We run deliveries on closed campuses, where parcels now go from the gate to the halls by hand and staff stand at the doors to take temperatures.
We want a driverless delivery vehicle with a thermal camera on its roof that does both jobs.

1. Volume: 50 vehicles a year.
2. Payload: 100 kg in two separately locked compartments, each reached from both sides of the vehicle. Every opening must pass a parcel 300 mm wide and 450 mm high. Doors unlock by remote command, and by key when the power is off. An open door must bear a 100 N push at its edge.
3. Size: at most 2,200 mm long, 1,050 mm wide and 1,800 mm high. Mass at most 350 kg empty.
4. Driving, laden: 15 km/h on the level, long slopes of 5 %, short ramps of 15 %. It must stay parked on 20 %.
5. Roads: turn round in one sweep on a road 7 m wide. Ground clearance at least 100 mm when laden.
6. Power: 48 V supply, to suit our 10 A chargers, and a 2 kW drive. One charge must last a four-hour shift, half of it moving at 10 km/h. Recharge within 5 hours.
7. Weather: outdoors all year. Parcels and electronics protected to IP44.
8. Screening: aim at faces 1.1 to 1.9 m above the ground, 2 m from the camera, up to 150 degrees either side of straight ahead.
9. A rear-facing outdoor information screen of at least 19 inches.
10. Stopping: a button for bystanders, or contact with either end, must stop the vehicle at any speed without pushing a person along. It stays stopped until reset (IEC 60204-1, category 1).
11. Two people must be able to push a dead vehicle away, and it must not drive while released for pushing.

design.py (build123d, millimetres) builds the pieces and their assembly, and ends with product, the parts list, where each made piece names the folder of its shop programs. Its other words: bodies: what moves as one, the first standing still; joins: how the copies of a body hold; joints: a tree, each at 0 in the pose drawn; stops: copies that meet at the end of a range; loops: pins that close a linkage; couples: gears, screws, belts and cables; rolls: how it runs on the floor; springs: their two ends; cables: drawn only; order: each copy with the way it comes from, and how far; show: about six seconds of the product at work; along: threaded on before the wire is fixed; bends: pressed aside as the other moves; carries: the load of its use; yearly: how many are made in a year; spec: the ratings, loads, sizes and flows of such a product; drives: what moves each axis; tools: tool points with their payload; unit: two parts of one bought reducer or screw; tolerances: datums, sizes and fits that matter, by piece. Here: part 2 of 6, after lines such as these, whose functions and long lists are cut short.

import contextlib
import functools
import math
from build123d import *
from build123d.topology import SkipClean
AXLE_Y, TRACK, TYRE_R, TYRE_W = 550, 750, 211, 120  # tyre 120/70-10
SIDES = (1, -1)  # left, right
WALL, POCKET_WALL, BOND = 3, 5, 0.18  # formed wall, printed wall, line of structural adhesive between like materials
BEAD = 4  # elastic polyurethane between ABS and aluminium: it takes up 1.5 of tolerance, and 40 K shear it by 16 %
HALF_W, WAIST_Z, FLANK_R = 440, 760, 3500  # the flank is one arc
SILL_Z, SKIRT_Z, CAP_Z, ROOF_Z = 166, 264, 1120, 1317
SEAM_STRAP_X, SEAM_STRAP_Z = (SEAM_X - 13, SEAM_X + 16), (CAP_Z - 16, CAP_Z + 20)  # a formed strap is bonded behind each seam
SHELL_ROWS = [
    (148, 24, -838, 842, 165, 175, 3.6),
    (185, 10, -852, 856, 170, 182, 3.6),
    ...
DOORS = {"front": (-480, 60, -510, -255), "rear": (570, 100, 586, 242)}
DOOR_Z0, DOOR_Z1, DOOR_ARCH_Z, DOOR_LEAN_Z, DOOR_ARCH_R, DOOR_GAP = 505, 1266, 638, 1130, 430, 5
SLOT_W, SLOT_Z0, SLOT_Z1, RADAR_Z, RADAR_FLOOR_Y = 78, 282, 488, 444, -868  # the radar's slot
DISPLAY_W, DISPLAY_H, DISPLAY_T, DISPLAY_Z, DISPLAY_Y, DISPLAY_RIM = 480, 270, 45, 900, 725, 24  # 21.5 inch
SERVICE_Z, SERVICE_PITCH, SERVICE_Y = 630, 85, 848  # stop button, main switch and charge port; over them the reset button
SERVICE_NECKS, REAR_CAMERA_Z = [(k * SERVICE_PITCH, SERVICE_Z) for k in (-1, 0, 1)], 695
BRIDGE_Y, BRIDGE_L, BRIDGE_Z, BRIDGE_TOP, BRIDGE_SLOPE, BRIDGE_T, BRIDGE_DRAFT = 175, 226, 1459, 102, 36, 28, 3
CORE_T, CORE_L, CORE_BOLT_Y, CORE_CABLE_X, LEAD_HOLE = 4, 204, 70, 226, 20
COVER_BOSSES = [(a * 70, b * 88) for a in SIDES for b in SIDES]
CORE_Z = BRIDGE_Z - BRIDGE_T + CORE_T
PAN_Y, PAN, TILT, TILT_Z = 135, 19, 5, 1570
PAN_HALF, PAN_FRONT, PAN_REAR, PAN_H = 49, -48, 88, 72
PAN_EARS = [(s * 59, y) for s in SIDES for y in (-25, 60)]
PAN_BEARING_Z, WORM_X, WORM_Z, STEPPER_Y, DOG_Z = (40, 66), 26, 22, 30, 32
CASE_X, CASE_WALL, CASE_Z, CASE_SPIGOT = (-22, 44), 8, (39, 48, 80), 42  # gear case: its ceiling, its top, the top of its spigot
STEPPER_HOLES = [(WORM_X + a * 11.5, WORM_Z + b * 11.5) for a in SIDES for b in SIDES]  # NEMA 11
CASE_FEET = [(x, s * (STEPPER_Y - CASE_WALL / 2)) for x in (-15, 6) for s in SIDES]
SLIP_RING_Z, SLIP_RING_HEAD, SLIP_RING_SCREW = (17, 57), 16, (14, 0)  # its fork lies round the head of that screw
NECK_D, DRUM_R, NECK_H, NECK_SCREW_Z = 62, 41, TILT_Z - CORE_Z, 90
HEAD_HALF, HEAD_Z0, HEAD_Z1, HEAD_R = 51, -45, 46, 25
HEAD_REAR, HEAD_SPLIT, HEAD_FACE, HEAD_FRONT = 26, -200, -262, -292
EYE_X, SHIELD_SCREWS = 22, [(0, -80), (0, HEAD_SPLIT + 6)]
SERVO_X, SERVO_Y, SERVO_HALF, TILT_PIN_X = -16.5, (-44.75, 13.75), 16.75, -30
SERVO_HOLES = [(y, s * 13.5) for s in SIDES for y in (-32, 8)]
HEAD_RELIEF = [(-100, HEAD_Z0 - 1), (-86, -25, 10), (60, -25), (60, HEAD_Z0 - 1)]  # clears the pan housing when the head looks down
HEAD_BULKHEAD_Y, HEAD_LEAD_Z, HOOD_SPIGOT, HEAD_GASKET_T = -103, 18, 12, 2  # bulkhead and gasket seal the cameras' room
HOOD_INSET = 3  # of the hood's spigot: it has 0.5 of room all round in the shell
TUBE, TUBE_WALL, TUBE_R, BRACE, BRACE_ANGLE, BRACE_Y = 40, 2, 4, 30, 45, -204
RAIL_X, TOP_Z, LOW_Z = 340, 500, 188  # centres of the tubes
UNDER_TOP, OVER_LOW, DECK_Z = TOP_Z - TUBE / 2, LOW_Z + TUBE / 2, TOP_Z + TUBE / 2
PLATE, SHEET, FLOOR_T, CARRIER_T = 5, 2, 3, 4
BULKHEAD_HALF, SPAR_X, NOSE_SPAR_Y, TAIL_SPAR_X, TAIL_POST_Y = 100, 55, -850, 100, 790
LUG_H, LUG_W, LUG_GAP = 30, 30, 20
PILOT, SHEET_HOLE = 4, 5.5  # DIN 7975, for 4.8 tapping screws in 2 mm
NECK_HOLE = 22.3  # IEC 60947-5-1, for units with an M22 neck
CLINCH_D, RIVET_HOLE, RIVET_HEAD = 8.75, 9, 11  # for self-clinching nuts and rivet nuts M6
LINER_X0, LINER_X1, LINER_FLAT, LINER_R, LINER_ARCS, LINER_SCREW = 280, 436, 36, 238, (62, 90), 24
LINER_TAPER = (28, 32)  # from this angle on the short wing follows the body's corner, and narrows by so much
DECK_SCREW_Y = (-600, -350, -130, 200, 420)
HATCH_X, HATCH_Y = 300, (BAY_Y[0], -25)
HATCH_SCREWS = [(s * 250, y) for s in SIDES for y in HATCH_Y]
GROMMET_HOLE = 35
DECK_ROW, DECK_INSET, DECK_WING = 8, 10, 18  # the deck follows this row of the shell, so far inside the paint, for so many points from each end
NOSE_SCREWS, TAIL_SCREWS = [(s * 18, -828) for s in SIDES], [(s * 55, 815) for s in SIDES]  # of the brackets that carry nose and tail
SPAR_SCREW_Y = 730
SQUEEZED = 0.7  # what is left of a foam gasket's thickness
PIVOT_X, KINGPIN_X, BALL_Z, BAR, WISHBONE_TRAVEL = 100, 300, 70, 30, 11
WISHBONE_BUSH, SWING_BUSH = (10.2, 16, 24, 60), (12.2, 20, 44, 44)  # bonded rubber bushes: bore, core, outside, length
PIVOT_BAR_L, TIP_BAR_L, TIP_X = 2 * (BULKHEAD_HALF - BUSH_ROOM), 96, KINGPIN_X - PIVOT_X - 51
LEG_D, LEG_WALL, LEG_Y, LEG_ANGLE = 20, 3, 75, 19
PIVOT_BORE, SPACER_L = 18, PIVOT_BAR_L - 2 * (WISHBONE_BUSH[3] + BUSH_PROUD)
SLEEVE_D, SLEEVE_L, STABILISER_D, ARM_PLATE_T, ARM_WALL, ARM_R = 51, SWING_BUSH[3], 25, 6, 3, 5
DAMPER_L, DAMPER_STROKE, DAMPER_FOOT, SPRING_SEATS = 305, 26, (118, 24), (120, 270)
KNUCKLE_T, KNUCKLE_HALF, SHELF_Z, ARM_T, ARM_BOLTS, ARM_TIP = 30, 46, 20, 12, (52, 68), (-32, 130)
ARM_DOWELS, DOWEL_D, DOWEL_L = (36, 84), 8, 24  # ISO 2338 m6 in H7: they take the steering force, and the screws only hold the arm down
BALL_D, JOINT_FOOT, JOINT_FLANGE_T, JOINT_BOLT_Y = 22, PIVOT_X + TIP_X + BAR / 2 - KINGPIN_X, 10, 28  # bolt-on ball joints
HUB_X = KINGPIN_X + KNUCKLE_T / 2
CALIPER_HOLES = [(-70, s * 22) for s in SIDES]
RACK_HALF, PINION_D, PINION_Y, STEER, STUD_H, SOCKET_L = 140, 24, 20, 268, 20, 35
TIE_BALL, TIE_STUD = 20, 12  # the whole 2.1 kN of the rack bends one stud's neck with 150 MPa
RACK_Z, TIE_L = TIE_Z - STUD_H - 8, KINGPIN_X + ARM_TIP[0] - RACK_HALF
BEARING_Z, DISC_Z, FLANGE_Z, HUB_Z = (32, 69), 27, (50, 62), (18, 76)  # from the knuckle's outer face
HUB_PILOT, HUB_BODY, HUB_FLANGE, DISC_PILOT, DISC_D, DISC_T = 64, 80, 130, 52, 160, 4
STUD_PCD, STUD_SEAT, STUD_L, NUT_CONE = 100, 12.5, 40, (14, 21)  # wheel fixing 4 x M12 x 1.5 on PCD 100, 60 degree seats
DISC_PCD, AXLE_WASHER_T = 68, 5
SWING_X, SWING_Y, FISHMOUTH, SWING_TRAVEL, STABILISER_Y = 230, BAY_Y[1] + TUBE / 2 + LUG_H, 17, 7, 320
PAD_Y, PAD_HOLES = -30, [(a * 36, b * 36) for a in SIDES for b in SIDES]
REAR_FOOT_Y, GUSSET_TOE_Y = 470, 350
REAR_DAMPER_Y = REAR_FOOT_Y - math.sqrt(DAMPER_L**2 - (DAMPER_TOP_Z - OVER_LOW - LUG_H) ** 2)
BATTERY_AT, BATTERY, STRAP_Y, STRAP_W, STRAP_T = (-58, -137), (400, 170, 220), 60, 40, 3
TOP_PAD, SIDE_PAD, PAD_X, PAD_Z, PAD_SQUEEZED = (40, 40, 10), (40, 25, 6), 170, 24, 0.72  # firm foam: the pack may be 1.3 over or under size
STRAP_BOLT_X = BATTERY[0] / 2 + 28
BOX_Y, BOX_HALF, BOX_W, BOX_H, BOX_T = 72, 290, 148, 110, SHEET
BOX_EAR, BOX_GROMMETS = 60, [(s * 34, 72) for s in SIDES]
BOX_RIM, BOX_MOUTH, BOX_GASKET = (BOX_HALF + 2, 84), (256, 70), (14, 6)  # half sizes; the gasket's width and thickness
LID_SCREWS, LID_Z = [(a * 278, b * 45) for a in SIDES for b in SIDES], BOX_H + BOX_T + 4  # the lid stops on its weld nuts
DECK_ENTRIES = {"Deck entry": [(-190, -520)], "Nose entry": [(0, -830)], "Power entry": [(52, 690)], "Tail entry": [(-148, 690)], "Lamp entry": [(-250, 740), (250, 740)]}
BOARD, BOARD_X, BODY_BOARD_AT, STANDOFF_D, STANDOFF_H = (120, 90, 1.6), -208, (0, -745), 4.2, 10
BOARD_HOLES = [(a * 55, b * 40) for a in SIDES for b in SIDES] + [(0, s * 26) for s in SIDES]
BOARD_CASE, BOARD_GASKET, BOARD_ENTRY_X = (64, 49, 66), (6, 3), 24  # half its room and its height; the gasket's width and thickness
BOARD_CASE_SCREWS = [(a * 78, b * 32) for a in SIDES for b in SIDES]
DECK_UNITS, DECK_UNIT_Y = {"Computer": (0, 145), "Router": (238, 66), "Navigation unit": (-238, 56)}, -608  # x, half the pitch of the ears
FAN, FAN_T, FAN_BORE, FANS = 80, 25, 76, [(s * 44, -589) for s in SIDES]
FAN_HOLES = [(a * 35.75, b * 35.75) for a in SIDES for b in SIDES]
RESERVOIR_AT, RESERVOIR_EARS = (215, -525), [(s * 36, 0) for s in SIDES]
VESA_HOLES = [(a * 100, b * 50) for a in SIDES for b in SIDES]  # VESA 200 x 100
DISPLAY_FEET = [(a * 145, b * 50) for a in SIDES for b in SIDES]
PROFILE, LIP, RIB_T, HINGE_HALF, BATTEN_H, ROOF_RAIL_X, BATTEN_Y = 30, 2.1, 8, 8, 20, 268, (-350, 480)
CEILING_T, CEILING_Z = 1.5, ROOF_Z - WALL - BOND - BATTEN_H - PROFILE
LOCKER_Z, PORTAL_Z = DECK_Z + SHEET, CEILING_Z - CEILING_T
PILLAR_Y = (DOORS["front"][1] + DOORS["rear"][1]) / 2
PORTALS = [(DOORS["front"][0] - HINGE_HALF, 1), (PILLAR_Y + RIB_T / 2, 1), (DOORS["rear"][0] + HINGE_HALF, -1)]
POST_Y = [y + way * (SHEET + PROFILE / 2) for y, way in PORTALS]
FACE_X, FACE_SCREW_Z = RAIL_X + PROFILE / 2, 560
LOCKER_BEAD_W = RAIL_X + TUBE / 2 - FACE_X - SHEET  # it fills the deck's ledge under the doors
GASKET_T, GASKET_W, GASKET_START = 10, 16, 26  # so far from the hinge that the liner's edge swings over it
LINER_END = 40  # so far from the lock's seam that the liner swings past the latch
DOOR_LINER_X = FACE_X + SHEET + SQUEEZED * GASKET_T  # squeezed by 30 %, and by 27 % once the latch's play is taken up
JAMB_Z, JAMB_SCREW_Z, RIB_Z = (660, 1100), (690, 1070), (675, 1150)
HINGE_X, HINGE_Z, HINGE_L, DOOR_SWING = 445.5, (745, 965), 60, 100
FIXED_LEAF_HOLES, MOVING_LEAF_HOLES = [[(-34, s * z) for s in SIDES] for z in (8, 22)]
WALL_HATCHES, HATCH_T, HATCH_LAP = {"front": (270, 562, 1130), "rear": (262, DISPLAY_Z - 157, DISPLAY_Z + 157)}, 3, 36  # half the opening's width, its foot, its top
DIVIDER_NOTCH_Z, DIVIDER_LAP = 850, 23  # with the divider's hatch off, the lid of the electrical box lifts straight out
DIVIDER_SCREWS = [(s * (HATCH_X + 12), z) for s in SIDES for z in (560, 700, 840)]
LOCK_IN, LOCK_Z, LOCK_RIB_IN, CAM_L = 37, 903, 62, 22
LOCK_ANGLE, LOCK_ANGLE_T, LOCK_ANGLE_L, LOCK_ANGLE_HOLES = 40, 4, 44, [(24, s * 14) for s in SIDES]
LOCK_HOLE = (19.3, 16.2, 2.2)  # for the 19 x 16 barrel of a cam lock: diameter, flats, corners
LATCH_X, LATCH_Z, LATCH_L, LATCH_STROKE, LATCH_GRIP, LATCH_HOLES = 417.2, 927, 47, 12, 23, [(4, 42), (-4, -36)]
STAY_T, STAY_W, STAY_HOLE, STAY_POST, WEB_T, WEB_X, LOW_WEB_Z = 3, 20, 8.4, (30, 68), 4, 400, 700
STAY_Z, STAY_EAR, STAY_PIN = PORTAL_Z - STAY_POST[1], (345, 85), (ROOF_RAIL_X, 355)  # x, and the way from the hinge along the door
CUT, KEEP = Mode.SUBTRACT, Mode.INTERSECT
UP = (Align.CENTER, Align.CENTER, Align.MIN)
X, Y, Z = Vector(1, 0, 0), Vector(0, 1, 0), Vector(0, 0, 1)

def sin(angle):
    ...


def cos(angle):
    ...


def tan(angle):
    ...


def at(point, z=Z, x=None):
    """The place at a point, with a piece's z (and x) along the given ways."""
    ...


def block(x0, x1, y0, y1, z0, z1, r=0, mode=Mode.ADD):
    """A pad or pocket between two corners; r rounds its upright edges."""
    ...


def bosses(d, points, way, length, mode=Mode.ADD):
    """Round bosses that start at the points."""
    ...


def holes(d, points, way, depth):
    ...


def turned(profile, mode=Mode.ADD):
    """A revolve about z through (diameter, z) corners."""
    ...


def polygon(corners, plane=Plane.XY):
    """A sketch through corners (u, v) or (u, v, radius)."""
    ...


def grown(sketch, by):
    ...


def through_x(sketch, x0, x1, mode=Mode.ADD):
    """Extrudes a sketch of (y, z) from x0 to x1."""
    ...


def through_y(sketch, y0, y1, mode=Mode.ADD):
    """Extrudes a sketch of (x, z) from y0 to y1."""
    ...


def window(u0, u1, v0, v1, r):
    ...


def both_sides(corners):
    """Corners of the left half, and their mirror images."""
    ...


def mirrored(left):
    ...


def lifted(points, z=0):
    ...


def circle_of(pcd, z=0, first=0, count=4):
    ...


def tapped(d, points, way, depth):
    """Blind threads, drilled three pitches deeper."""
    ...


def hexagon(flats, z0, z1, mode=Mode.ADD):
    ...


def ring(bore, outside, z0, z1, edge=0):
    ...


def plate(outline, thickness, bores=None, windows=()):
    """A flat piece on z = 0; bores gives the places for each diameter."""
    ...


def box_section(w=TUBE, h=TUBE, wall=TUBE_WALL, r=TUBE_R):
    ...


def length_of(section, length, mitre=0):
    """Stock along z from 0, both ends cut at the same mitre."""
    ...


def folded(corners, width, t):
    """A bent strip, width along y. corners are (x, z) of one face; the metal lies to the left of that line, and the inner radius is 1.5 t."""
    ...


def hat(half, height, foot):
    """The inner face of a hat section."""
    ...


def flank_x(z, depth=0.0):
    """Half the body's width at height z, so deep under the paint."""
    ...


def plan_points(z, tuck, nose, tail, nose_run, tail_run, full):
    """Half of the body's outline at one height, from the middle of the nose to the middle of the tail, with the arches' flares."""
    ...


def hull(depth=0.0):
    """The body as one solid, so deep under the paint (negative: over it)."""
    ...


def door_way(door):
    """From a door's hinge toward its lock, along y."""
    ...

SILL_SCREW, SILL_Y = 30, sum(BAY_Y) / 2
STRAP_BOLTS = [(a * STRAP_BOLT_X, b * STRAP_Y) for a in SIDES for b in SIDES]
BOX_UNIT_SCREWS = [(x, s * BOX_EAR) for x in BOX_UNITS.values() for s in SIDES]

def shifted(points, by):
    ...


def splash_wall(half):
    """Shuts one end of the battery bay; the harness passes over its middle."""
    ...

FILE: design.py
def make_rear_splash_wall():
    return splash_wall(400)


def arch_liner():
    """Its flat top lies on z = 0, the long wing toward +y, the skin toward +x."""
    inner, outer, (first, taper) = LINER_X0 - RAIL_X, LINER_X1 - RAIL_X, LINER_TAPER
    middle = (first + LINER_ARCS[0]) / 2
    run = LINER_R * sin(middle - first)
    corner = Pos(0, -LINER_FLAT, -SHEET - LINER_R) * Rot(middle, 0, 0) * polygon([(outer, run), (outer, -3 * run), (outer - 2 * taper, -3 * run)])
    with BuildPart() as liner:
        block(inner, outer, -LINER_FLAT, LINER_FLAT, -SHEET, 0)
        for way, angle in zip((-1, 1), LINER_ARCS):
            revolve(Plane.XZ.offset(-way * LINER_FLAT) * window(inner, outer, -SHEET, 0, 0), Axis((0, way * LINER_FLAT, -SHEET - LINER_R), -way * X), angle)
        extrude(corner, 2 * LINER_R, mode=CUT)
        holes(SHEET_HOLE, [(0, s * LINER_SCREW, 0) for s in SIDES], -Z, SHEET)
    return liner.part


def make_arch_liner():
    return arch_liner()


def make_arch_liner_mirrored():
    return mirrored(arch_liner())


SILL_PAD_Z, SILL_W = (320, 370), 90
SILL_BRACKET = [(flank_x(z, WALL + BEAD + SHEET), z) for z in SILL_PAD_Z[::-1]] + [(RAIL_X + TUBE / 2, 240), (RAIL_X + TUBE / 2, LOW_Z - 12)]


def make_sill_bracket():
    with BuildPart() as bracket:
        folded(SILL_BRACKET, SILL_W, SHEET)
        holes(SHEET_HOLE, [(RAIL_X + TUBE / 2, s * SILL_SCREW, LOW_Z) for s in SIDES], X, SHEET)
    return bracket.part


NOSE_BRACKET_AT = Vector(0, RADAR_FLOOR_Y + POCKET_WALL, OVER_LOW + CARRIER_T)
NOSE_BRACKET = [(0, RADAR_Z + 26 - NOSE_BRACKET_AT.Z), (0, 0), (55, 0)]
TAIL_BRACKET_AT = Vector(0, SERVICE_Y - POCKET_WALL, LOCKER_Z)
TAIL_BRACKET = [(0, SERVICE_Z + 30 - LOCKER_Z), (0, 0), (95, 0)]


def make_nose_bracket():
    """It stands on the bumper's carrier, and holds the radar and with it the nose."""
    with BuildPart() as bracket:
        folded(NOSE_BRACKET, SLOT_W + 2 * POCKET_WALL, CARRIER_T)
        holes(NECK_HOLE, [(0, 0, RADAR_Z - NOSE_BRACKET_AT.Z)], X, CARRIER_T)
        holes(CLINCH_D, [(y - NOSE_BRACKET_AT.Y, x, 0) for x, y in NOSE_SCREWS], Z, CARRIER_T)
    return bracket.part


def make_tail_bracket():
    """It stands on the deck over the tail spars, and leads a blow on the stop button, and the tail's weight, into them."""
    with BuildPart() as bracket:
        folded(TAIL_BRACKET, 2 * TAIL_SPAR_X + TUBE, CARRIER_T)
        holes(NECK_HOLE, [(0, x, z - LOCKER_Z) for x, z in SERVICE_NECKS], X, CARRIER_T)
        holes(CLINCH_D, [(TAIL_BRACKET_AT.Y - y, x, 0) for x, y in TAIL_SCREWS], Z, CARRIER_T)
    return bracket.part


# ================================================================ suspension and steering
def make_pivot_bar():
    _, _, d, length = WISHBONE_BUSH
    seat = [(d + 1, 0), (d, 0.5), (d, length), (PIVOT_BORE, length + (d - PIVOT_BORE) / 2 / tan(59))]  # H7, with a lead-in and the drill's cone
    with BuildPart() as bar:
        Box(BAR, BAR, PIVOT_BAR_L, align=UP)
        turned([(0, 0), *seat, *[(u, PIVOT_BAR_L - z) for u, z in seat[::-1]], (0, PIVOT_BAR_L)], CUT)
    return bar.part


SPACER_THREAD = 22


def make_pivot_spacer():
    """A screw in each end clamps a bush's core between it and the bulkhead."""
    with BuildPart() as spacer:
        Cylinder(WISHBONE_BUSH[1] / 2, SPACER_L, align=UP)
        for z, way in ((0, Z), (SPACER_L, -Z)):
            tapped(10, [(0, 0, z)], way, SPACER_THREAD)
    return spacer.part


def make_tip_bar():
    with BuildPart() as bar:
        Box(BAR, TIP_BAR_L, BAR)
        tapped(10, [(BAR / 2, s * JOINT_BOLT_Y, 0) for s in SIDES], -X, 18)
    return bar.part


LEG_L = (TIP_X - BAR) / cos(LEG_ANGLE)


def make_wishbone_leg():
    with BuildSketch() as section:
        Circle(LEG_D / 2)
        Circle(LEG_D / 2 - LEG_WALL, mode=CUT)
    with BuildPart() as leg:
        length_of(section.sketch, LEG_L, -LEG_ANGLE)
    return leg.part


def make_wishbone_lug():
    x, z = TIP_X - BAR / 2 - DAMPER_FOOT[0], -DAMPER_FOOT[1]
    return plate(polygon([(x, z - 12), (x, z + 15), (10, 15, 10), (-15, 15, 12), (-15, -12, 10)]), PLATE, {10.2: [(0, 0)]})


def knuckle_outline():
    top, shelf = KNUCKLE_HALF, ARM_DOWELS[1] + 12
    return polygon([(-15, top, 3), (15, top, 3), (18, SHELF_Z, 7), (shelf, SHELF_Z, 3), (shelf, -8, 6), (22, -24, 10), (15, -top, 3), (-15, -top, 3), (-22, -26, 10), (-82, -34, 10), (-82, 34, 10), (-22, 26, 10)])


def make_knuckle():
    """Its outline lies in x and y: x rearward, y up."""
    with BuildPart() as knuckle:
        extrude(knuckle_outline(), KNUCKLE_T / 2, both=True)
        holes(20, [(0, 0, KNUCKLE_T / 2)], -Z, KNUCKLE_T)  # H7
        holes(9, lifted(CALIPER_HOLES, KNUCKLE_T / 2), -Z, KNUCKLE_T)
        chamfer([e for e in knuckle.edges().filter_by(GeomType.CIRCLE) if e.is_closed and e.radius > 9], 0.5)
        for s in SIDES:
            tapped(12, [(0, s * KNUCKLE_HALF, 0)], -s * Y, 24)
        tapped(8, [(x, SHELF_Z, 0) for x in ARM_BOLTS], -Y, 20)
        holes(DOWEL_D, [(x, SHELF_Z, 0) for x in ARM_DOWELS], -Y, DOWEL_L - ARM_T)
    return knuckle.part


def make_steering_arm():
    (x, y), (near, far) = ARM_TIP, ARM_DOWELS
    outline = polygon([(-14, near - 10, 4), (14, near - 10, 4), (14, far + 18, 20), (x + 2, y + 23, 13), (x - 22, y + 1, 13), (-14, far + 4, 20)])
    return plate(outline, ARM_T, {8.5: [(0, v) for v in ARM_BOLTS], DOWEL_D: [(0, v) for v in ARM_DOWELS], TIE_STUD: [ARM_TIP]})


# diameter and z, from the inner end outward: M16, press fit in the knuckle, collar, bearing seat k6, M16
STUB_AXLE = [(13, -58), (16, -56.5), (16, -29), (13, -27.5), (13, -24), (19.02, -24), (20.02, -23), (20.02, 0), (33, 0), (33, BEARING_Z[0]), (25.01, BEARING_Z[0]), (25.01, 65), (24.01, 66), (13, 66), (13, 69.5), (16, 71), (16, 95.5), (13, 97)]


def make_stub_axle():
    with BuildPart() as axle:
        turned([(0, STUB_AXLE[0][1]), *STUB_AXLE, (0, STUB_AXLE[-1][1])])
    return axle.part


TIE_ROD_L, TIE_FLATS = TIE_L - 2 * (SOCKET_L - 14), 13
TIE_END = [(8, 0), (10, 1), (10, 25), (8, 26), (8, 29), (12, 29), (16, 31)]  # diameter, and the way from the tip: M10, relief, the hexagon's chamfer


def make_tie_rod():
    """Right-hand thread at z = 0, left-hand at the far end: turning it by its hexagon sets the toe."""
    with BuildPart() as rod:
        turned([(0, 0), *TIE_END, *[(d, TIE_ROD_L - z) for d, z in TIE_END[::-1]], (0, TIE_ROD_L)])
        hexagon(TIE_FLATS, 0, TIE_ROD_L, KEEP)
    return rod.part


HUB_OUTSIDE = [(DISC_PILOT - 2, HUB_Z[0]), (DISC_PILOT, HUB_Z[0] + 1), (DISC_PILOT, DISC_Z), (HUB_BODY, DISC_Z), (HUB_BODY, FLANGE_Z[0]), (HUB_FLANGE, FLANGE_Z[0]), (HUB_FLANGE, FLANGE_Z[1]), (HUB_PILOT, FLANGE_Z[1]), (HUB_PILOT, HUB_Z[1] - 1), (HUB_PILOT - 2, HUB_Z[1])]
FRONT_HUB_BORE = [(53.96, HUB_Z[1]), (51.96, HUB_Z[1] - 1), (51.96, BEARING_Z[0]), (45, BEARING_Z[0]), (45, HUB_Z[0])]  # the tight end of N7 for a 25 x 52 x 37 bearing: it grips up to 85 C
REAR_HUB_BORE = [(44, HUB_Z[1]), (42, HUB_Z[1] - 1), (42, BEARING_Z[1]), (26, BEARING_Z[1]), (25, BEARING_Z[1] - 0.5), (25, HUB_Z[0])]
CLIP_GROOVE, KEY_W, KEYWAY_TO = (55, 2.15), 8, 15.8  # DIN 472 for 52, DIN 6885 for 25


def hub(bore):
    turned(HUB_OUTSIDE + bore)
    holes(STUD_SEAT, circle_of(STUD_PCD, FLANGE_Z[1]), -Z, FLANGE_Z[1] - FLANGE_Z[0])  # H7, for the studs' knurls
    tapped(6, circle_of(DISC_PCD, DISC_Z, 45), Z, 14)


def make_front_hub():
    with BuildPart() as piece:
        hub(FRONT_HUB_BORE)
        holes(CLIP_GROOVE[0], [(0, 0, BEARING_Z[1])], Z, CLIP_GROOVE[1])
    return piece.part


def make_rear_hub():
    with BuildPart() as piece:
        hub(REAR_HUB_BORE)
        block(0, KEYWAY_TO, -KEY_W / 2, KEY_W / 2, *HUB_Z, mode=CUT)
    return piece.part


def make_brake_disc():
    with BuildPart() as disc:
        Cylinder(DISC_D / 2, DISC_T, align=UP)
        holes(DISC_PILOT + 0.4, [(0, 0, 0)], Z, DISC_T)
        holes(6.6, circle_of(DISC_PCD, 0, 45), Z, DISC_T)
        holes(7, circle_of(122, 0, 0, 12) + circle_of(142, 0, 15, 12), Z, DISC_T)
    return disc.part


TRAILING_L = AXLE_Y + PAD_Y - ARM_PLATE_T - SWING_Y - FISHMOUTH


def make_trailing_arm():
    with BuildPart() as arm:
        length_of(box_section(wall=ARM_WALL, r=ARM_R), TRAILING_L)
        holes(SLEEVE_D, [(-TUBE / 2, 0, -FISHMOUTH)], X, TUBE)
    return arm.part


def make_arm_gusset():
    """Two on each arm lead its bending into the axle plate, and hold the damper's foot."""
    plate_y, toe = AXLE_Y + PAD_Y - ARM_PLATE_T - REAR_FOOT_Y, GUSSET_TOE_Y - REAR_FOOT_Y
    return plate(polygon([(plate_y, -LUG_H), (plate_y, 20), (-10, 15, 16), (-40, -4, 60), (toe, 3 - LUG_H), (toe, -LUG_H)]), PLATE, {10.2: [(0, 0)]})


def make_pivot_sleeve():
    d = SWING_BUSH[2]  # H7
    with BuildPart() as sleeve:
        turned([(d, 0), (SLEEVE_D, 0), (SLEEVE_D, SLEEVE_L), (d + 2, SLEEVE_L), (d, SLEEVE_L - 1)])
    return sleeve.part


def make_stabiliser_tube():
    with BuildPart() as piece:
        add(ring(STABILISER_D - 2 * TUBE_WALL, STABILISER_D, 0, 2 * SWING_X - TUBE))
    return piece.part


def make_axle_plate():
    return plate(window(-52, 52, -52, 52, 10), ARM_PLATE_T, {11: PAD_HOLES})


# ================================================================ trays and boxes
BATTERY_ROOM = [size / 2 + PAD_SQUEEZED * SIDE_PAD[2] for size in BATTERY[:2]] + [BATTERY[2] + PAD_SQUEEZED * TOP_PAD[2]]  # half its length, half its width, its height
BATTERY_TRAY = both_sides([(-BATTERY_ROOM[1] - SHEET, z) for z in (40, 0)])
BATTERY_STRAP = hat(BATTERY_ROOM[0], BATTERY_ROOM[2], 36)
BOX_BASE = both_sides([(-BOX_HALF, BOX_H), (-BOX_HALF, 0)])
BOX_LID = both_sides([(-BOX_RIM[1] - 4, z) for z in (-18, 0)])
DISPLAY_BRACKET = hat(122, DISPLAY_Y - PORTALS[2][0], 36)


def make_battery_tray():
    with BuildPart() as tray:
        folded(BATTERY_TRAY, 2 * STRAP_BOLT_X + 26, SHEET)
        holes(6.6, [(y, x, 0) for x, y in STRAP_BOLTS], Z, SHEET)
    return tray.part


def make_battery_strap():
    with BuildPart() as strap:
        folded(BATTERY_STRAP, STRAP_W, STRAP_T)
        holes(7, [(s * STRAP_BOLT_X, 0, 0) for s in SIDES], Z, STRAP_T)
    return strap.part


def foam_pad(length, width, t):
    return plate(centred((length / 2, width / 2), 2), t)


def make_top_pad():
    return foam_pad(*TOP_PAD)


def make_side_pad():
    return foam_pad(*SIDE_PAD)


def make_box_base():
    with BuildPart() as base:
        folded(BOX_BASE, BOX_W, BOX_T)
        holes(5.5, lifted(BOX_UNIT_SCREWS), Z, BOX_T)
        holes(STANDOFF_D, [(BOARD_X + y, x, 0) for x, y in BOARD_HOLES], Z, BOX_T)
        holes(GROMMET_HOLE, [(-BOX_HALF, y, z) for y, z in BOX_GROMMETS], X, 2 * BOX_HALF)
    return base.part


def make_box_side():
    return plate(polygon(both_sides([(BOX_HALF, 0, 2.5 * BOX_T), (BOX_HALF, BOX_H)])), BOX_T)


def centred(half, r, by=0):
    return window(-half[0] - by, half[0] + by, -half[1] - by, half[1] + by, r + by)


def make_box_rim():
    return plate(centred(BOX_RIM, 6), BOX_T, {7: LID_SCREWS}, [centred(BOX_MOUTH, 4)])


def make_box_gasket():
    return plate(centred(BOX_MOUTH, 4, BOX_GASKET[0]), BOX_GASKET[1], windows=[centred(BOX_MOUTH, 4)])


def make_box_lid():
    """The box has no vents: its 35 W leave through its base into the bay's floor."""
    with BuildPart() as lid:
        folded(BOX_LID, 2 * BOX_RIM[0] + 4, BOX_T)
        holes(SHEET_HOLE, [(y, x, 0) for x, y in LID_SCREWS], Z, BOX_T)
    return lid.part


def make_display_bracket():
    with BuildPart() as bracket:
        folded(DISPLAY_BRACKET, 130, SHEET)
        holes(6.6, lifted(VESA_HOLES + DISPLAY_FEET), Z, 200)
    return bracket.part


def board():
    return plate(window(-BOARD[0] / 2, BOARD[0] / 2, -BOARD[1] / 2, BOARD[1] / 2, 0), BOARD[2], {3.2: BOARD_HOLES})


def make_chassis_board():
    return board()


def make_body_board():
    return board()


BOARD_EAR_H = 8


def make_board_case():
    """It covers the body board; its ears stop on the deck when the gasket is squeezed."""
    height, (lip, gasket) = BOARD_CASE[2], BOARD_GASKET
    rim = Plane.XY.offset(SQUEEZED * gasket)
    with BuildPart() as case:
        extrude(rim * centred(BOARD_CASE, 4, SHEET), height - rim.origin.Z, dir=Z)
        extrude(rim * centred(BOARD_CASE, 4, lip), BOARD_EAR_H - rim.origin.Z, dir=Z)
        for x, y in BOARD_CASE_SCREWS:
            block(x, 0, y - 5, y + 5, gasket + 1, BOARD_EAR_H)
        bosses(12, lifted(BOARD_CASE_SCREWS), Z, BOARD_EAR_H)
        extrude(centred(BOARD_CASE, 4), height - SHEET, dir=Z, mode=CUT)
        holes(SHEET_HOLE, lifted(BOARD_CASE_SCREWS), Z, BOARD_EAR_H)
        holes(GROMMET_HOLE, [(s * BOARD_ENTRY_X, 0, height) for s in SIDES], -Z, SHEET)
    return case.part


def make_board_gasket():
    return plate(centred(BOARD_CASE, 4, BOARD_GASKET[0]), BOARD_GASKET[1], windows=[centred(BOARD_CASE, 4)])


# ================================================================ lockers
DECK_SCREWS = [(s * RAIL_X, y) for s in SIDES for y in DECK_SCREW_Y] + [(s * TAIL_SPAR_X, SPAR_SCREW_Y) for s in SIDES]
DECK_UNIT_SCREWS = [(x + s * ear, DECK_UNIT_Y) for x, ear in DECK_UNITS.values() for s in SIDES] + shifted(RESERVOIR_EARS, RESERVOIR_AT)
FAN_SCREWS, FAN_PILOT = [screw for fan in FANS for screw in shifted(FAN_HOLES, fan)], 3.3  # for 4.2 tapping screws
BOX_HATCH_SCREWS = [[(s * x, y) for s in SIDES] for x, y in ((HATCH_X + 11, HATCH_Y[1] + 40), (HATCH_SCREWS[0][0], REAR_DAMPER_Y))]  # in the deck, in a cross tube


def deck_rim(end):
    """The deck's left edge, from the middle of the nose or tail to the end of its wing over the wheel."""
    line = [Vector(p.X, p.Y) for p in plan_points(*SHELL_ROWS[DECK_ROW])[::-end]]
    ways = [X] + [(b - a).normalized() for a, b in zip(line, line[2:])]
    return [p + way.cross(Z) * end * DECK_INSET for p, way in zip(line[:DECK_WING], ways)]


def deck_outline():
    """It is the floor of the lockers and of both equipment bays; under the doors it ends on the rails."""
    with BuildSketch() as outline:
        with BuildLine():
            for end in SIDES:
                rim = deck_rim(end)
                for k in range(0, DECK_WING - 2, 2):
                    ThreePointArc(*rim[k:k + 3])
                Polyline(*rim[-2:], (RAIL_X + TUBE / 2, rim[-1].Y), (RAIL_X + TUBE / 2, 0))
            mirror(about=Plane.YZ)
        make_face()
    return outline.sketch


def make_deck():
    bores = {
        SHEET_HOLE: DECK_SCREWS + HATCH_SCREWS + BOX_HATCH_SCREWS[1],
        PILOT: DECK_UNIT_SCREWS + BOX_HATCH_SCREWS[0] + shifted(BOARD_CASE_SCREWS, BODY_BOARD_AT),
        9: [(s * RAIL_X, y) for s in SIDES for y in POST_Y],
        11: TAIL_SCREWS,
        GROMMET_HOLE: sum(DECK_ENTRIES.values(), []),
        STANDOFF_D: shifted(BOARD_HOLES, BODY_BOARD_AT),
        FAN_BORE: FANS,
        FAN_PILOT: FAN_SCREWS,
        LEAD_HOLE: [RESERVOIR_AT],
    }
    openings = [window(-HATCH_X, HATCH_X, y0, y1 - 16, 8) for y0, y1 in ((HATCH_Y[0] + 16, HATCH_Y[1]), (HATCH_Y[1] + 26, REAR_DAMPER_Y))]
    return plate(deck_outline(), SHEET, bores, openings)


def deck_bead(end):
    """Elastic adhesive that seals the deck's edge to the shell and its seam straps."""
    with BuildPart() as straps:
        for s in SIDES:
            block(*[s * x for x in SEAM_STRAP_X], 0, end * 1000, UNDER_TOP, DOOR_ARCH_Z)
        add(hull(2 * WALL + BOND), mode=CUT)
    with BuildPart() as seal:
        block(-500, 500, deck_rim(end)[-1].Y + end * BEAD, end * 1000, LOCKER_Z - BEAD, LOCKER_Z)
        add(hull(WALL), mode=KEEP)
        extrude(deck_outline(), LOCKER_Z, dir=Z, mode=CUT)
        add(straps.part, mode=CUT)
    return seal.part


def make_nose_bead():
    return deck_bead(-1)


def make_tail_bead():
    return deck_bead(1)


def make_locker_bead():
    """Elastic adhesive round the foot of the lockers' faces and end walls; it keeps out the water that reaches the deck."""
    half, front, rear = FACE_X + SHEET, PORTALS[0][0], PORTALS[2][0]
    faces, walls = window(-half, half, front + SHEET, rear - SHEET, 0), window(1 - FACE_X, FACE_X - 1, front, rear, 0)
    return plate(grown(window(-half, half, front, rear, 0), LOCKER_BEAD_W), BEAD, windows=[faces, walls])


def make_box_hatch():
    """It slides out rearward under the divider."""
    return plate(window(-HATCH_X - 22, HATCH_X + 22, HATCH_Y[1] + 16, REAR_DAMPER_Y + 14, 10), SHEET, {SHEET_HOLE: sum(BOX_HATCH_SCREWS, [])})


def make_battery_hatch():
    return plate(window(-HATCH_X - 15, HATCH_X + 15, HATCH_Y[0] - 14, HATCH_Y[1] + 14, 10), SHEET, {SHEET_HOLE: HATCH_SCREWS})


PROFILE_SLOT = [(13.5, 15), (4.1, 15), (4.1, 15 - LIP), (8.25, 15 - LIP), (8.25, 9.9), (4.35, 6)]  # 30 x 30, slot 8
PROFILE_OUTLINE = [(round(x * cos(a) - y * sin(a), 2), round(x * sin(a) + y * cos(a), 2)) for a in (0, 90, 180, 270) for x, y in both_sides(PROFILE_SLOT)]
PROFILE_CORE, PROFILE_GAP, PROFILE_THREAD = 6.8, 8.2, 24
STAY_POST_Y = [DOORS[door][0] + door_way(door) * STAY_PIN[1] for door in DOORS]
RAIL_SCREW_Y = POST_Y[::2] + STAY_POST_Y
ROOF_RAIL_HOLES = [(0, -PROFILE / 2, y - POST_Y[0] + PROFILE / 2) for y in RAIL_SCREW_Y]
BATTEN_POCKET = (24, 7)  # over the screws of the stays' posts


def profile(length):
    length_of(polygon(PROFILE_OUTLINE), length)
    holes(PROFILE_CORE, [(0, 0, 0)], Z, length)


def make_post():
    length = PORTAL_Z - LOCKER_Z
    with BuildPart() as post:
        profile(length)
        holes(8, [(0, 0, 0)], Z, PROFILE_THREAD)
        holes(PROFILE_GAP, [(-PROFILE / 2, 0, length - PROFILE / 2)], X, PROFILE)
    return post.part


def make_roof_beam():
    length = 2 * RAIL_X - PROFILE
    with BuildPart() as beam:
        profile(length)
        holes(8, [(0, 0, 0), (0, 0, length - PROFILE_THREAD)], Z, PROFILE_THREAD)
    return beam.part


def make_roof_rail():
    with BuildPart() as rail:
        profile(POST_Y[2] - POST_Y[0] + PROFILE)
        holes(6.6, ROOF_RAIL_HOLES, Y, PROFILE)
    return rail.part


def make_roof_batten():
    with BuildPart() as batten:
        Box(PROFILE, BATTEN_H, BATTEN_Y[1] - BATTEN_Y[0], align=UP)
        holes(7, [(0, -BATTEN_H / 2, BRIDGE_Y + s * CORE_BOLT_Y - BATTEN_Y[0]) for s in SIDES], Y, BATTEN_H)
        holes(BATTEN_POCKET[0], [(0, BATTEN_H / 2, y - BATTEN_Y[0]) for y in STAY_POST_Y], -Y, BATTEN_POCKET[1])
    return batten.part


def make_ceiling():
    """It shuts both lockers; the harness runs over it."""
    outline = window(-FACE_X - SHEET, FACE_X + SHEET, PORTALS[0][0], PORTALS[2][0], 3)
    return plate(outline, CEILING_T, {7: [(s * ROOF_RAIL_X, y) for s in SIDES for y in RAIL_SCREW_Y]})


def hatch_outline(end, by=0):
    half, low, high = WALL_HATCHES[end]
    return window(-half - by, half + by, low - by, high + by, 8)

def hatch_screws(end):
    (half, low, high), by = WALL_HATCHES[end], HATCH_LAP / 2
    return [(a * (half + by), (low + high) / 2 + b * ((high - low) / 2 + by)) for a in (-1, 0, 1) for b in (-1, 0, 1) if a or b]


WALL_SCREWS = [(s * RAIL_X, z) for s in SIDES for z in JAMB_SCREW_Z]
DIVIDER_Z = LOCKER_Z + SHEET + 1


def locker_wall(end):
    return plate(window(1 - FACE_X, FACE_X - 1, LOCKER_Z + 0.5, PORTAL_Z, 3), SHEET, {7: WALL_SCREWS, CLINCH_D: hatch_screws(end)}, [hatch_outline(end)])


def make_front_wall():
    return locker_wall("front")


def make_divider():
    outline = polygon(both_sides([(HATCH_X, DIVIDER_NOTCH_Z, 8), (HATCH_X, DIVIDER_Z, 3), (FACE_X - 1, DIVIDER_Z, 3), (FACE_X - 1, PORTAL_Z, 3)]))
    return plate(outline, SHEET, {7: WALL_SCREWS, CLINCH_D: DIVIDER_SCREWS})


def make_divider_hatch():
    return plate(window(-HATCH_X - DIVIDER_LAP, HATCH_X + DIVIDER_LAP, DIVIDER_Z, DIVIDER_NOTCH_Z + DIVIDER_LAP, 8), HATCH_T, {7: DIVIDER_SCREWS})


def make_rear_wall():
    return locker_wall("rear")


def make_front_hatch():
    """Nothing is fixed to it; it opens the way to computer, router, body board and brake fluid."""
    return plate(hatch_outline("front", HATCH_LAP), HATCH_T, {7: hatch_screws("front")})


def make_rear_hatch():
    """It comes out with the display, and opens the way to the tail's switches. The lamps are reached from below."""
    return plate(hatch_outline("rear", HATCH_LAP), HATCH_T, {7: hatch_screws("rear"), 6.6: shifted(DISPLAY_FEET, (0, DISPLAY_Z))})


def rib_outline(x, z0, z1):
    """From an upright edge at x out to the bead that holds the flank."""
    with BuildSketch() as outline:
        with BuildLine():
            low, middle, high = [(flank_x(z, WALL + BEAD), z) for z in (z0, (z0 + z1) / 2, z1)]
            ThreePointArc(low, middle, high)
            Polyline(high, (x, z1), (x, z0), low)
        make_face()
        fillet(outline.vertices(), 4)
    return outline.sketch


def bead(z0, z1, width):
    """Elastic adhesive on the inside of the flank between two heights, drawn flat like a rib."""
    with BuildSketch() as outline:
        with Locations((HALF_W - FLANK_R, WAIST_Z)):
            Circle(FLANK_R - WALL)
            Circle(FLANK_R - WALL - BEAD, mode=CUT)
        add(window(0, HALF_W, z0, z1, 0), mode=KEEP)
    return plate(outline.sketch, width)


def make_jamb_bead():
    return bead(JAMB_Z[0] + BEAD, JAMB_Z[1] - BEAD, RIB_T)


def make_rib_bead():
    return bead(RIB_Z[0] + BEAD, RIB_Z[1] - BEAD, RIB_T)


def make_sill_bead():
    return bead(SILL_PAD_Z[0] + BEAD, SILL_PAD_Z[1], SILL_W)


def make_web_bead():
    return bead(LOW_WEB_Z, LOW_WEB_Z + WEB_T, WEB_BEAD_L)


def lock_place(side=1, y=0, way=1):
    """On the paint, its z square to the flank and its x toward the latch."""
    return at((side * flank_x(LOCK_Z), y, LOCK_Z), (side * FLANK_R, 0, LOCK_Z - WAIST_Z), way * Y)


WEB_BEAD_L, LOCK_SEAT, LOCK_ANGLE_Z = 360, LOCK_RIB_IN - RIB_T / 2 - LOCK_IN, -WALL - BOND / 2
JAMB_HINGE_SCREWS, RIB_HINGE_SCREWS = [[(HINGE_X + x, z + dz) for z in HINGE_Z for x, dz in leaf] for leaf in (FIXED_LEAF_HOLES, MOVING_LEAF_HOLES)]
RIB_LOCK_SCREWS = [(p.X, p.Z) for p in [(lock_place() * Pos(0, v, LOCK_ANGLE_Z - u)).position for u, v in LOCK_ANGLE_HOLES]]


def barrel_outline():
    d, flats, r = LOCK_HOLE
    with BuildSketch() as outline:
        Circle(d / 2)
        Rectangle(2 * d, flats, mode=KEEP)
        fillet([v for v in outline.vertices() if abs(v.Y) > 1], r)
    return outline.sketch


def make_lock_angle():
    """It lies under the lock's nut, holds the barrel by its flats, and leads the latch's load into the door's rib."""
    size, t = LOCK_ANGLE, LOCK_ANGLE_T
    with BuildPart() as angle:
        extrude(polygon([(0, 0), (size, 0), (size, t), (t, t), (t, size), (0, size)]), LOCK_ANGLE_L / 2, both=True)
        through_y(Pos(LOCK_SEAT, 0) * barrel_outline(), 0, t, CUT)
        holes(6, [(0, u, v) for u, v in LOCK_ANGLE_HOLES], X, t)
    return angle.part


def jamb(bores):
    openings = [window(RAIL_X + 25, RAIL_X + 55, z, z + 90, 14) for z in (720, 835, 950)]
    return plate(rib_outline(RAIL_X - PROFILE / 2, *JAMB_Z), RIB_T, {7: [(RAIL_X, z) for z in JAMB_SCREW_Z], **bores}, openings)


def make_hinge_jamb():
    return jamb({8: JAMB_HINGE_SCREWS})  # the door is set 1.5 each way in these holes


def make_latch_jamb():
    return jamb({4: [(LATCH_X + s * x, LATCH_Z + z) for s in SIDES for x, z in LATCH_HOLES]})


WEB_FOOT = DOOR_LINER_X + SHEET


def make_door_rib():
    with BuildSketch() as outline:
        add(rib_outline(WEB_FOOT, *RIB_Z))
        add(window(WEB_FOOT, WEB_X, RIB_Z[1] - 20, STAY_Z + 12, 4))
    return plate(outline.sketch, RIB_T, {5: RIB_HINGE_SCREWS + RIB_LOCK_SCREWS}, [window(WEB_FOOT + 10, WEB_FOOT + 34, z, z + 125, 11) for z in (720, 860, 1000)])


def door_web(door, x, ear=False):
    """It lies between a door's ribs, and keeps skin and liner from racking."""
    hinge, lock, *_ = DOORS[door]
    with BuildSketch() as outline:
        add(window(WEB_FOOT, x, HINGE_HALF + RIB_T + BOND / 2, abs(lock - hinge) - LOCK_RIB_IN - RIB_T / 2 - BOND / 2, 2))
        if ear:
            add(window(STAY_EAR[0] - 11, WEB_FOOT + 15, STAY_EAR[1] - 11, STAY_EAR[1] + 11, 10))
    return plate(outline.sketch, WEB_T, {6.4: [STAY_EAR]} if ear else None)


def make_front_door_web():
    return door_web("front", flank_x(LOW_WEB_Z, WALL + BEAD))


def make_rear_door_web():
    return door_web("rear", flank_x(LOW_WEB_Z, WALL + BEAD))


def make_front_stay_web():
    return door_web("front", WEB_X, ear=True)


def make_rear_stay_web():
    return door_web("rear", WEB_X, ear=True)


def make_door_stay():
    """It turns on the door, and its slot ends on the frame's pin when the door is wide open."""
    ear, post = [Vector(x - HINGE_X, y) for x, y in (STAY_EAR, STAY_PIN)]
    near, far = post.length - ear.length - 8, (post - ear.rotate(Axis.Z, -DOOR_SWING)).length + 4
    slot = window(near, far, -STAY_HOLE / 2, STAY_HOLE / 2, 4)
    return plate(window(-STAY_W / 2, far + 7, -STAY_W / 2, STAY_W / 2, 9), STAY_T, {STAY_HOLE: [(0, 0)]}, [slot])


def make_stay_post():
    d, length = STAY_POST
    with BuildPart() as post:
        Cylinder(d / 2, length, align=UP)
        for z, way in ((0, Z), (length, -Z)):
            tapped(6, [(0, 0, z)], way, 19)
    return post.part


def liner_outline(door, by=0, start=GASKET_START):
    hinge, lock, _, rise = DOORS[door]
    way, top, low = door_way(door), DOOR_Z1 - 31, DOOR_Z0 + 23
    corners = [(hinge + way * start, top), (lock - way * LINER_END, top), (lock - way * LINER_END, low), (rise + way * 8, low), (rise - way * 95, 612), (hinge + way * start, DOOR_ARCH_Z + 20)]
    return grown(polygon([(*c, 20) for c in corners]), by)


def make_locker_face():
    outline = window(POST_Y[0] - PROFILE / 2, POST_Y[2] + PROFILE / 2, LOCKER_Z + 0.5, PORTAL_Z, 3)
    slot = window(PILLAR_Y - RIB_T / 2 - 0.5, PILLAR_Y + RIB_T / 2 + 0.5, JAMB_Z[0] - 2, JAMB_Z[1] + 2, 1)
    return plate(outline, SHEET, {9: [(y, PORTAL_Z - PROFILE / 2) for y in POST_Y], 6.6: [(y, FACE_SCREW_Z) for y in POST_Y]}, [slot, *[liner_outline(door, -GASKET_W) for door in DOORS]])


def door_liner(door):
    """The slot round the stay's ear is filled with adhesive."""
    ear = DOORS[door][0] + door_way(door) * STAY_EAR[1]
    slot = window(ear - 12.5, ear + 12.5, STAY_Z - 0.6, STAY_Z + WEB_T + 0.6, 1)
    return plate(liner_outline(door, start=HINGE_HALF), SHEET, windows=[slot])


def make_front_door_liner():
    return door_liner("front")


def make_rear_door_liner():
    return door_liner("rear")


def make_front_gasket():
    return plate(liner_outline("front"), GASKET_T, windows=[liner_outline("front", -GASKET_W)])


def make_rear_gasket():
    return plate(liner_outline("rear"), GASKET_T, windows=[liner_outline("rear", -GASKET_W)])


# ================================================================ roof bridge and camera
BRIDGE_H = BRIDGE_Z - ROOF_Z


def arch_corners(depth, low=0):
    """The left half of the bridge's outline, so deep under its top, down to the height low."""
    top = BRIDGE_TOP - depth * tan(BRIDGE_SLOPE / 2)
    return [(top + (BRIDGE_H - depth - low) / tan(BRIDGE_SLOPE), low), (top, BRIDGE_H - depth)]


def bridge_outline(depth, low):
    foot, shoulder = arch_corners(depth, low)
    return polygon(both_sides([foot, (*shoulder, 45 - depth)]))


def bridge_body(depth, low=-12):
    with BuildPart() as body:
        through_y(bridge_outline(depth, low), -BRIDGE_L, BRIDGE_L)
        through_x(polygon(both_sides([(BRIDGE_L / 2 - depth / cos(BRIDGE_DRAFT) - z * tan(BRIDGE_DRAFT), z) for z in (low - 5, BRIDGE_H + 5)])), -400, 400, KEEP)
        fillet([e for e in body.edges() if abs(e.center().Y) > 50 and e.center().Z > low + 1], 9 - depth)
    return body.part


def pan_outline(by=0):
    return window(-PAN_HALF - by, PAN_HALF + by, PAN_FRONT - by, PAN_REAR + by, 18 + by)


def make_bridge_cover():
    with BuildPart() as cover:
        add(bridge_body(0))
        add(bridge_body(WALL, -15), mode=CUT)
        split(bisect_by=Plane.XY.offset(BOND))
        through_y(bridge_outline(BRIDGE_T, -12), -BRIDGE_L, BRIDGE_L, CUT)
        extrude(Pos(0, PAN_Y - BRIDGE_Y) * pan_outline(0.5), BRIDGE_H, dir=Z, mode=CUT)
    return cover.part


BRIDGE_CORE = both_sides([(-x, z) for x, z in [(ROOF_RAIL_X + 12, 0), *arch_corners(BRIDGE_T)]])


def on_core_leg(side, x):
    """A point on the underside of a leg of the core, and the way out through it."""
    return (side * x, 0, (arch_corners(BRIDGE_T)[0][0] - x) * tan(BRIDGE_SLOPE)), Vector(side * sin(BRIDGE_SLOPE), 0, cos(BRIDGE_SLOPE))


CORE_LEADS = [on_core_leg(s, CORE_CABLE_X) for s in SIDES]


def make_bridge_core():
    with BuildPart() as core:
        folded(BRIDGE_CORE, CORE_L, CORE_T)
        holes(7, [(a * ROOF_RAIL_X, b * CORE_BOLT_Y, 0) for a in SIDES for b in SIDES], Z, CORE_T)
        for d, points in ((4, [*PAN_EARS, SLIP_RING_SCREW]), (4.5, CASE_FEET)):
            holes(d, lifted(shifted(points, (0, PAN_Y - BRIDGE_Y)), CORE_Z - ROOF_Z), -Z, CORE_T)
        holes(7, lifted(COVER_BOSSES, CORE_Z - ROOF_Z), -Z, CORE_T)
        for spot, out in CORE_LEADS:
            holes(LEAD_HOLE, [spot], out, CORE_T)
    return core.part


def make_cover_boss():  # M6
    return ring(6, 20, 0, BRIDGE_Z - WALL - CORE_Z - 0.1)


PAN_SEAT, PAN_SEAT_L, PAN_BORE, SEAL_SEAT = 32.02, 7, 29, 35  # H7, for two 6804 bearings in retaining compound and their seal
WORM_SEAT, WORM_BORE, STEPPER_PILOT, WORM_END = 16.02, 13.5, 22.04, 2.5  # H7, for two 688 bearings; they lie so far under the case's faces


def case_outline():
    return window(*CASE_X, -STEPPER_Y, STEPPER_Y, 2)


def make_gear_case():  # one piece holds the bearings of worm and wheel, and so their centre distance
    (low, high), (ceiling, deck, top), room = PAN_BEARING_Z, CASE_Z, STEPPER_Y - CASE_WALL
    with BuildPart() as case:
        extrude(case_outline(), deck, dir=Z)
        Cylinder(CASE_SPIGOT / 2, top, align=UP)
        block(*CASE_X, -room, room, 0, ceiling, mode=CUT)
        seats = [(PAN_SEAT + 1, ceiling), (PAN_SEAT, ceiling + 0.5), (PAN_SEAT, low + PAN_SEAT_L), (PAN_BORE, low + PAN_SEAT_L), (PAN_BORE, high), (PAN_SEAT, high), (PAN_SEAT, high + PAN_SEAT_L)]
        turned([(0, ceiling), *seats, (SEAL_SEAT, high + PAN_SEAT_L), (SEAL_SEAT, top - 0.5), (SEAL_SEAT + 1, top), (0, top)], CUT)
        for d, depth in ((WORM_BORE, 2 * STEPPER_Y), (WORM_SEAT, 2 * STEPPER_Y - WORM_END), (STEPPER_PILOT, WORM_END)):
            holes(d, [(WORM_X, STEPPER_Y, WORM_Z)], -Y, depth)
        for d, s in ((2.9, 1), (5, -1)):  # the stepper's screws, and the way for their key
            holes(d, [(x, s * STEPPER_Y, z) for x, z in STEPPER_HOLES], -s * Y, CASE_WALL)
        tapped(4, lifted(CASE_FEET), Z, 10)
    return case.part


def make_pan_housing():
    with BuildPart() as housing:
        extrude(pan_outline(), PAN_H, dir=Z)
        fillet(housing.edges().group_by(Axis.Z)[-1], 7)
        through_x(polygon([(42, PAN_H), (PAN_REAR, 44), (PAN_REAR, PAN_H)]), -60, 60, CUT)
        for x, y in PAN_EARS:
            block(math.copysign(PAN_HALF - 6, x), x + math.copysign(7, x), y - 7, y + 7, 0, 6, 5)
        holes(4.5, lifted(PAN_EARS), Z, 6)
        extrude(pan_outline(-WALL), 40, dir=Z, mode=CUT)
        block(-PAN_HALF + WALL, PAN_HALF - WALL, PAN_FRONT + WALL, 42, 40, PAN_H - 5, 15, CUT)
        bosses(CASE_SPIGOT + 5, [(0, 0, PAN_H)], Z, 6)  # a collar under the neck's skirt
        holes(CASE_SPIGOT + 1, [(0, 0, 0)], Z, CASE_Z[2])
        block(-12, 12, PAN_FRONT + 8, PAN_FRONT + 13, PAN_H - 2, PAN_H, 2, CUT)  # the slot before the neck
        through_x(window(-10, 2, -6, 17, 5), -PAN_HALF, 6 - PAN_HALF, CUT)  # notches for the leads, under the cover
        through_y(window(-18, -6, -6, 17, 5), PAN_REAR - 6, PAN_REAR, CUT)
    return housing.part


DOG_D = 2.5  # the point of the worm wheel's set screw, ISO 4028
SPINDLE, SPINDLE_BORE = [(19.01, 17), (20.01, 17.5), (20.01, PAN_BEARING_Z[1] + 7), (22, PAN_BEARING_Z[1] + 7), (22, 96.5), (21, 98)], 13  # k6 in both bearings; its top leads the seal's lip on


def make_pan_spindle():
    with BuildPart() as spindle:
        turned([(SPINDLE_BORE, SPINDLE[0][1]), *SPINDLE, (SPINDLE_BORE, SPINDLE[-1][1])])
        holes(4, [(0, 12, NECK_SCREW_Z)], -Y, 7)
        holes(DOG_D, [(-12, 0, DOG_Z)], X, 7)
    return spindle.part


def make_neck():
    """Its origin is on the tilt axis."""
    with BuildPart() as neck:
        bosses(NECK_D - 1, [(0, 0, PAN_H + 1 - NECK_H)], Z, NECK_H - PAN_H)
        bosses(2 * DRUM_R, [(-NECK_D / 2, 0, 0)], X, NECK_D)
        rain_skirt = [(0, PAN_H), (50, PAN_H), (50, 82), (23.2, 82), (22.2, 82.5), (22.2, SPINDLE[-1][1]), (15, SPINDLE[-1][1]), (15, 104), (0, 104)]
        turned([(d, z - NECK_H) for d, z in rain_skirt], CUT)
        block(SERVO_X, NECK_D, -DRUM_R, SERVO_Y[1] + 0.5, -SERVO_HALF - 0.5, SERVO_HALF + 0.5, mode=CUT)  # the servo's room
        block(-12, 12, -DRUM_R, 9, -35, -20, mode=CUT)  # cable way
        holes(2.9, [(SERVO_X, y, z) for y, z in SERVO_HOLES], -X, 5)
        holes(6, [(SERVO_X - 5, y, z) for y, z in SERVO_HOLES], -X, 30)
        holes(6, [(-NECK_D / 2, 0, 0)], X, 12)  # for a heat-set insert M5
        holes(7, [(TILT_PIN_X, 0, 0)], -X, 5)
        holes(4.5, [(0, 0, NECK_SCREW_Z - NECK_H)], Y, 20)
        holes(8, [(0, 19, NECK_SCREW_Z - NECK_H)], Y, 20)
    return neck.part


def head_outline(by=0):
    return window(-HEAD_HALF - by, HEAD_HALF + by, HEAD_Z0 - by, HEAD_Z1 + by, HEAD_R + by)


CHEEK_X, HORN_HOLES = NECK_D / 2 + 1, [p[:2] for p in circle_of(22, first=45)]


def make_head_shell():
    with BuildPart() as shell:
        through_y(head_outline(), HEAD_SPLIT, HEAD_REAR)
        fillet(shell.edges().group_by(Axis.Y)[-1], 12)
        ledge = HEAD_SPLIT + HOOD_SPIGOT + SQUEEZED * HEAD_GASKET_T
        for by, y0, y1 in ((-2.5, HEAD_SPLIT, ledge), (-7, ledge, ledge + WALL), (-2.5, ledge + WALL, HEAD_BULKHEAD_Y - WALL), (-2.5, HEAD_BULKHEAD_Y, -22)):
            through_y(head_outline(by), y0, y1, CUT)
        holes(LEAD_HOLE, [(0, HEAD_BULKHEAD_Y, HEAD_LEAD_Z)], -Y, WALL)
        through_x(polygon([(-70, HEAD_Z0 - 1), (-46, 0), (-30, HEAD_Z1 + 1), (60, HEAD_Z1 + 1), (60, HEAD_Z0 - 1)]), -CHEEK_X, CHEEK_X, CUT)
        through_x(polygon(HEAD_RELIEF), -60, 60, CUT)
        bosses(9, lifted(SHIELD_SCREWS[:1], HEAD_Z1 - 1), -Z, 13)
        holes(2.3, lifted(SHIELD_SCREWS[:1], HEAD_Z1), -Z, 12)
        holes(3.2, lifted(SHIELD_SCREWS[1:], HEAD_Z0), Z, HEAD_Z1 - HEAD_Z0)
        holes(6.3, [(-HEAD_HALF, 0, 0)], X, 20)
        holes(11, [(TILT_PIN_X - 15.6, 0, 0)], -X, 10)
        holes(3.4, [(CHEEK_X, y, z) for y, z in HORN_HOLES], X, 20)
        holes(6.5, [(CHEEK_X + 8, y, z) for y, z in HORN_HOLES], X, 20)
    return shell.part


def make_head_gasket():
    return plate(head_outline(-2.7), HEAD_GASKET_T, windows=[head_outline(-7)])


CAMERA_SCREWS = [(a * EYE_X, b * 24) for a in SIDES for b in SIDES]
CAMERA_Y = HEAD_FACE + 20


def make_head_hood():
    with BuildPart() as hood:
        through_y(head_outline(), HEAD_FRONT, HEAD_SPLIT)
        through_y(head_outline(-HOOD_INSET), HEAD_SPLIT, HEAD_SPLIT + HOOD_SPIGOT)
        through_x(polygon([(HEAD_FRONT, HEAD_Z1), (HEAD_FRONT + 18, HEAD_Z0), (HEAD_FRONT, HEAD_Z0)]), -60, 60, CUT)
        through_y(head_outline(-2.5), HEAD_FRONT, HEAD_FACE, CUT)
        through_y(head_outline(-2.5), HEAD_FACE + 4, HEAD_SPLIT - 3, CUT)
        through_y(head_outline(-5), HEAD_SPLIT - 3, HEAD_SPLIT + HOOD_SPIGOT, CUT)
        for z, inward in ((HEAD_Z0 + HOOD_INSET, Z), (HEAD_Z1 - HOOD_INSET, -Z)):
            bosses(8, lifted(SHIELD_SCREWS[1:], z), inward, 14)
            holes(2.3, lifted(SHIELD_SCREWS[1:], z), inward, 12)
        eyes = [(s * EYE_X, HEAD_FACE, 0) for s in SIDES]
        holes(24, eyes, Y, 4)
        holes(30.3, eyes, Y, 2)
        bosses(8, [(x, HEAD_FACE + 4, z) for x, z in CAMERA_SCREWS], Y, CAMERA_Y - HEAD_FACE - 4)
        holes(2.3, [(x, CAMERA_Y, z) for x, z in CAMERA_SCREWS], -Y, 10)
    return hood.part


def make_sun_shield():
    with BuildPart() as shield:
        through_y(head_outline(3), HEAD_FRONT + 14, HEAD_REAR + 3)
        fillet(shield.edges().group_by(Axis.Y)[-1], 2)
        through_y(window(-HEAD_HALF - 0.3, HEAD_HALF + 0.3, HEAD_Z0, HEAD_Z1, HEAD_R), HEAD_FRONT, HEAD_REAR + 3, CUT)
        through_x(polygon([(HEAD_FRONT + 14, HEAD_Z1 + 4), (HEAD_FRONT + 44, 4, 12), (HEAD_REAR - 8, 8, 10), (HEAD_REAR + 4, HEAD_Z1 + 4)]), -60, 60, KEEP)
        holes(3.2, lifted(SHIELD_SCREWS, HEAD_Z1), Z, 3)
    return shield.part


# ================================================================ bought running gear
RIM_SEAT, RIM_FLANGE, RIM_HALF, SPOKES, TREAD_BLOCKS = 254, 282, 50, 10, 44  # 10 x 4 inch
WHEEL_PAD = (HUB_X + FLANGE_Z[1] - TRACK / 2, 15)  # z of its inner face, thickness under the nuts
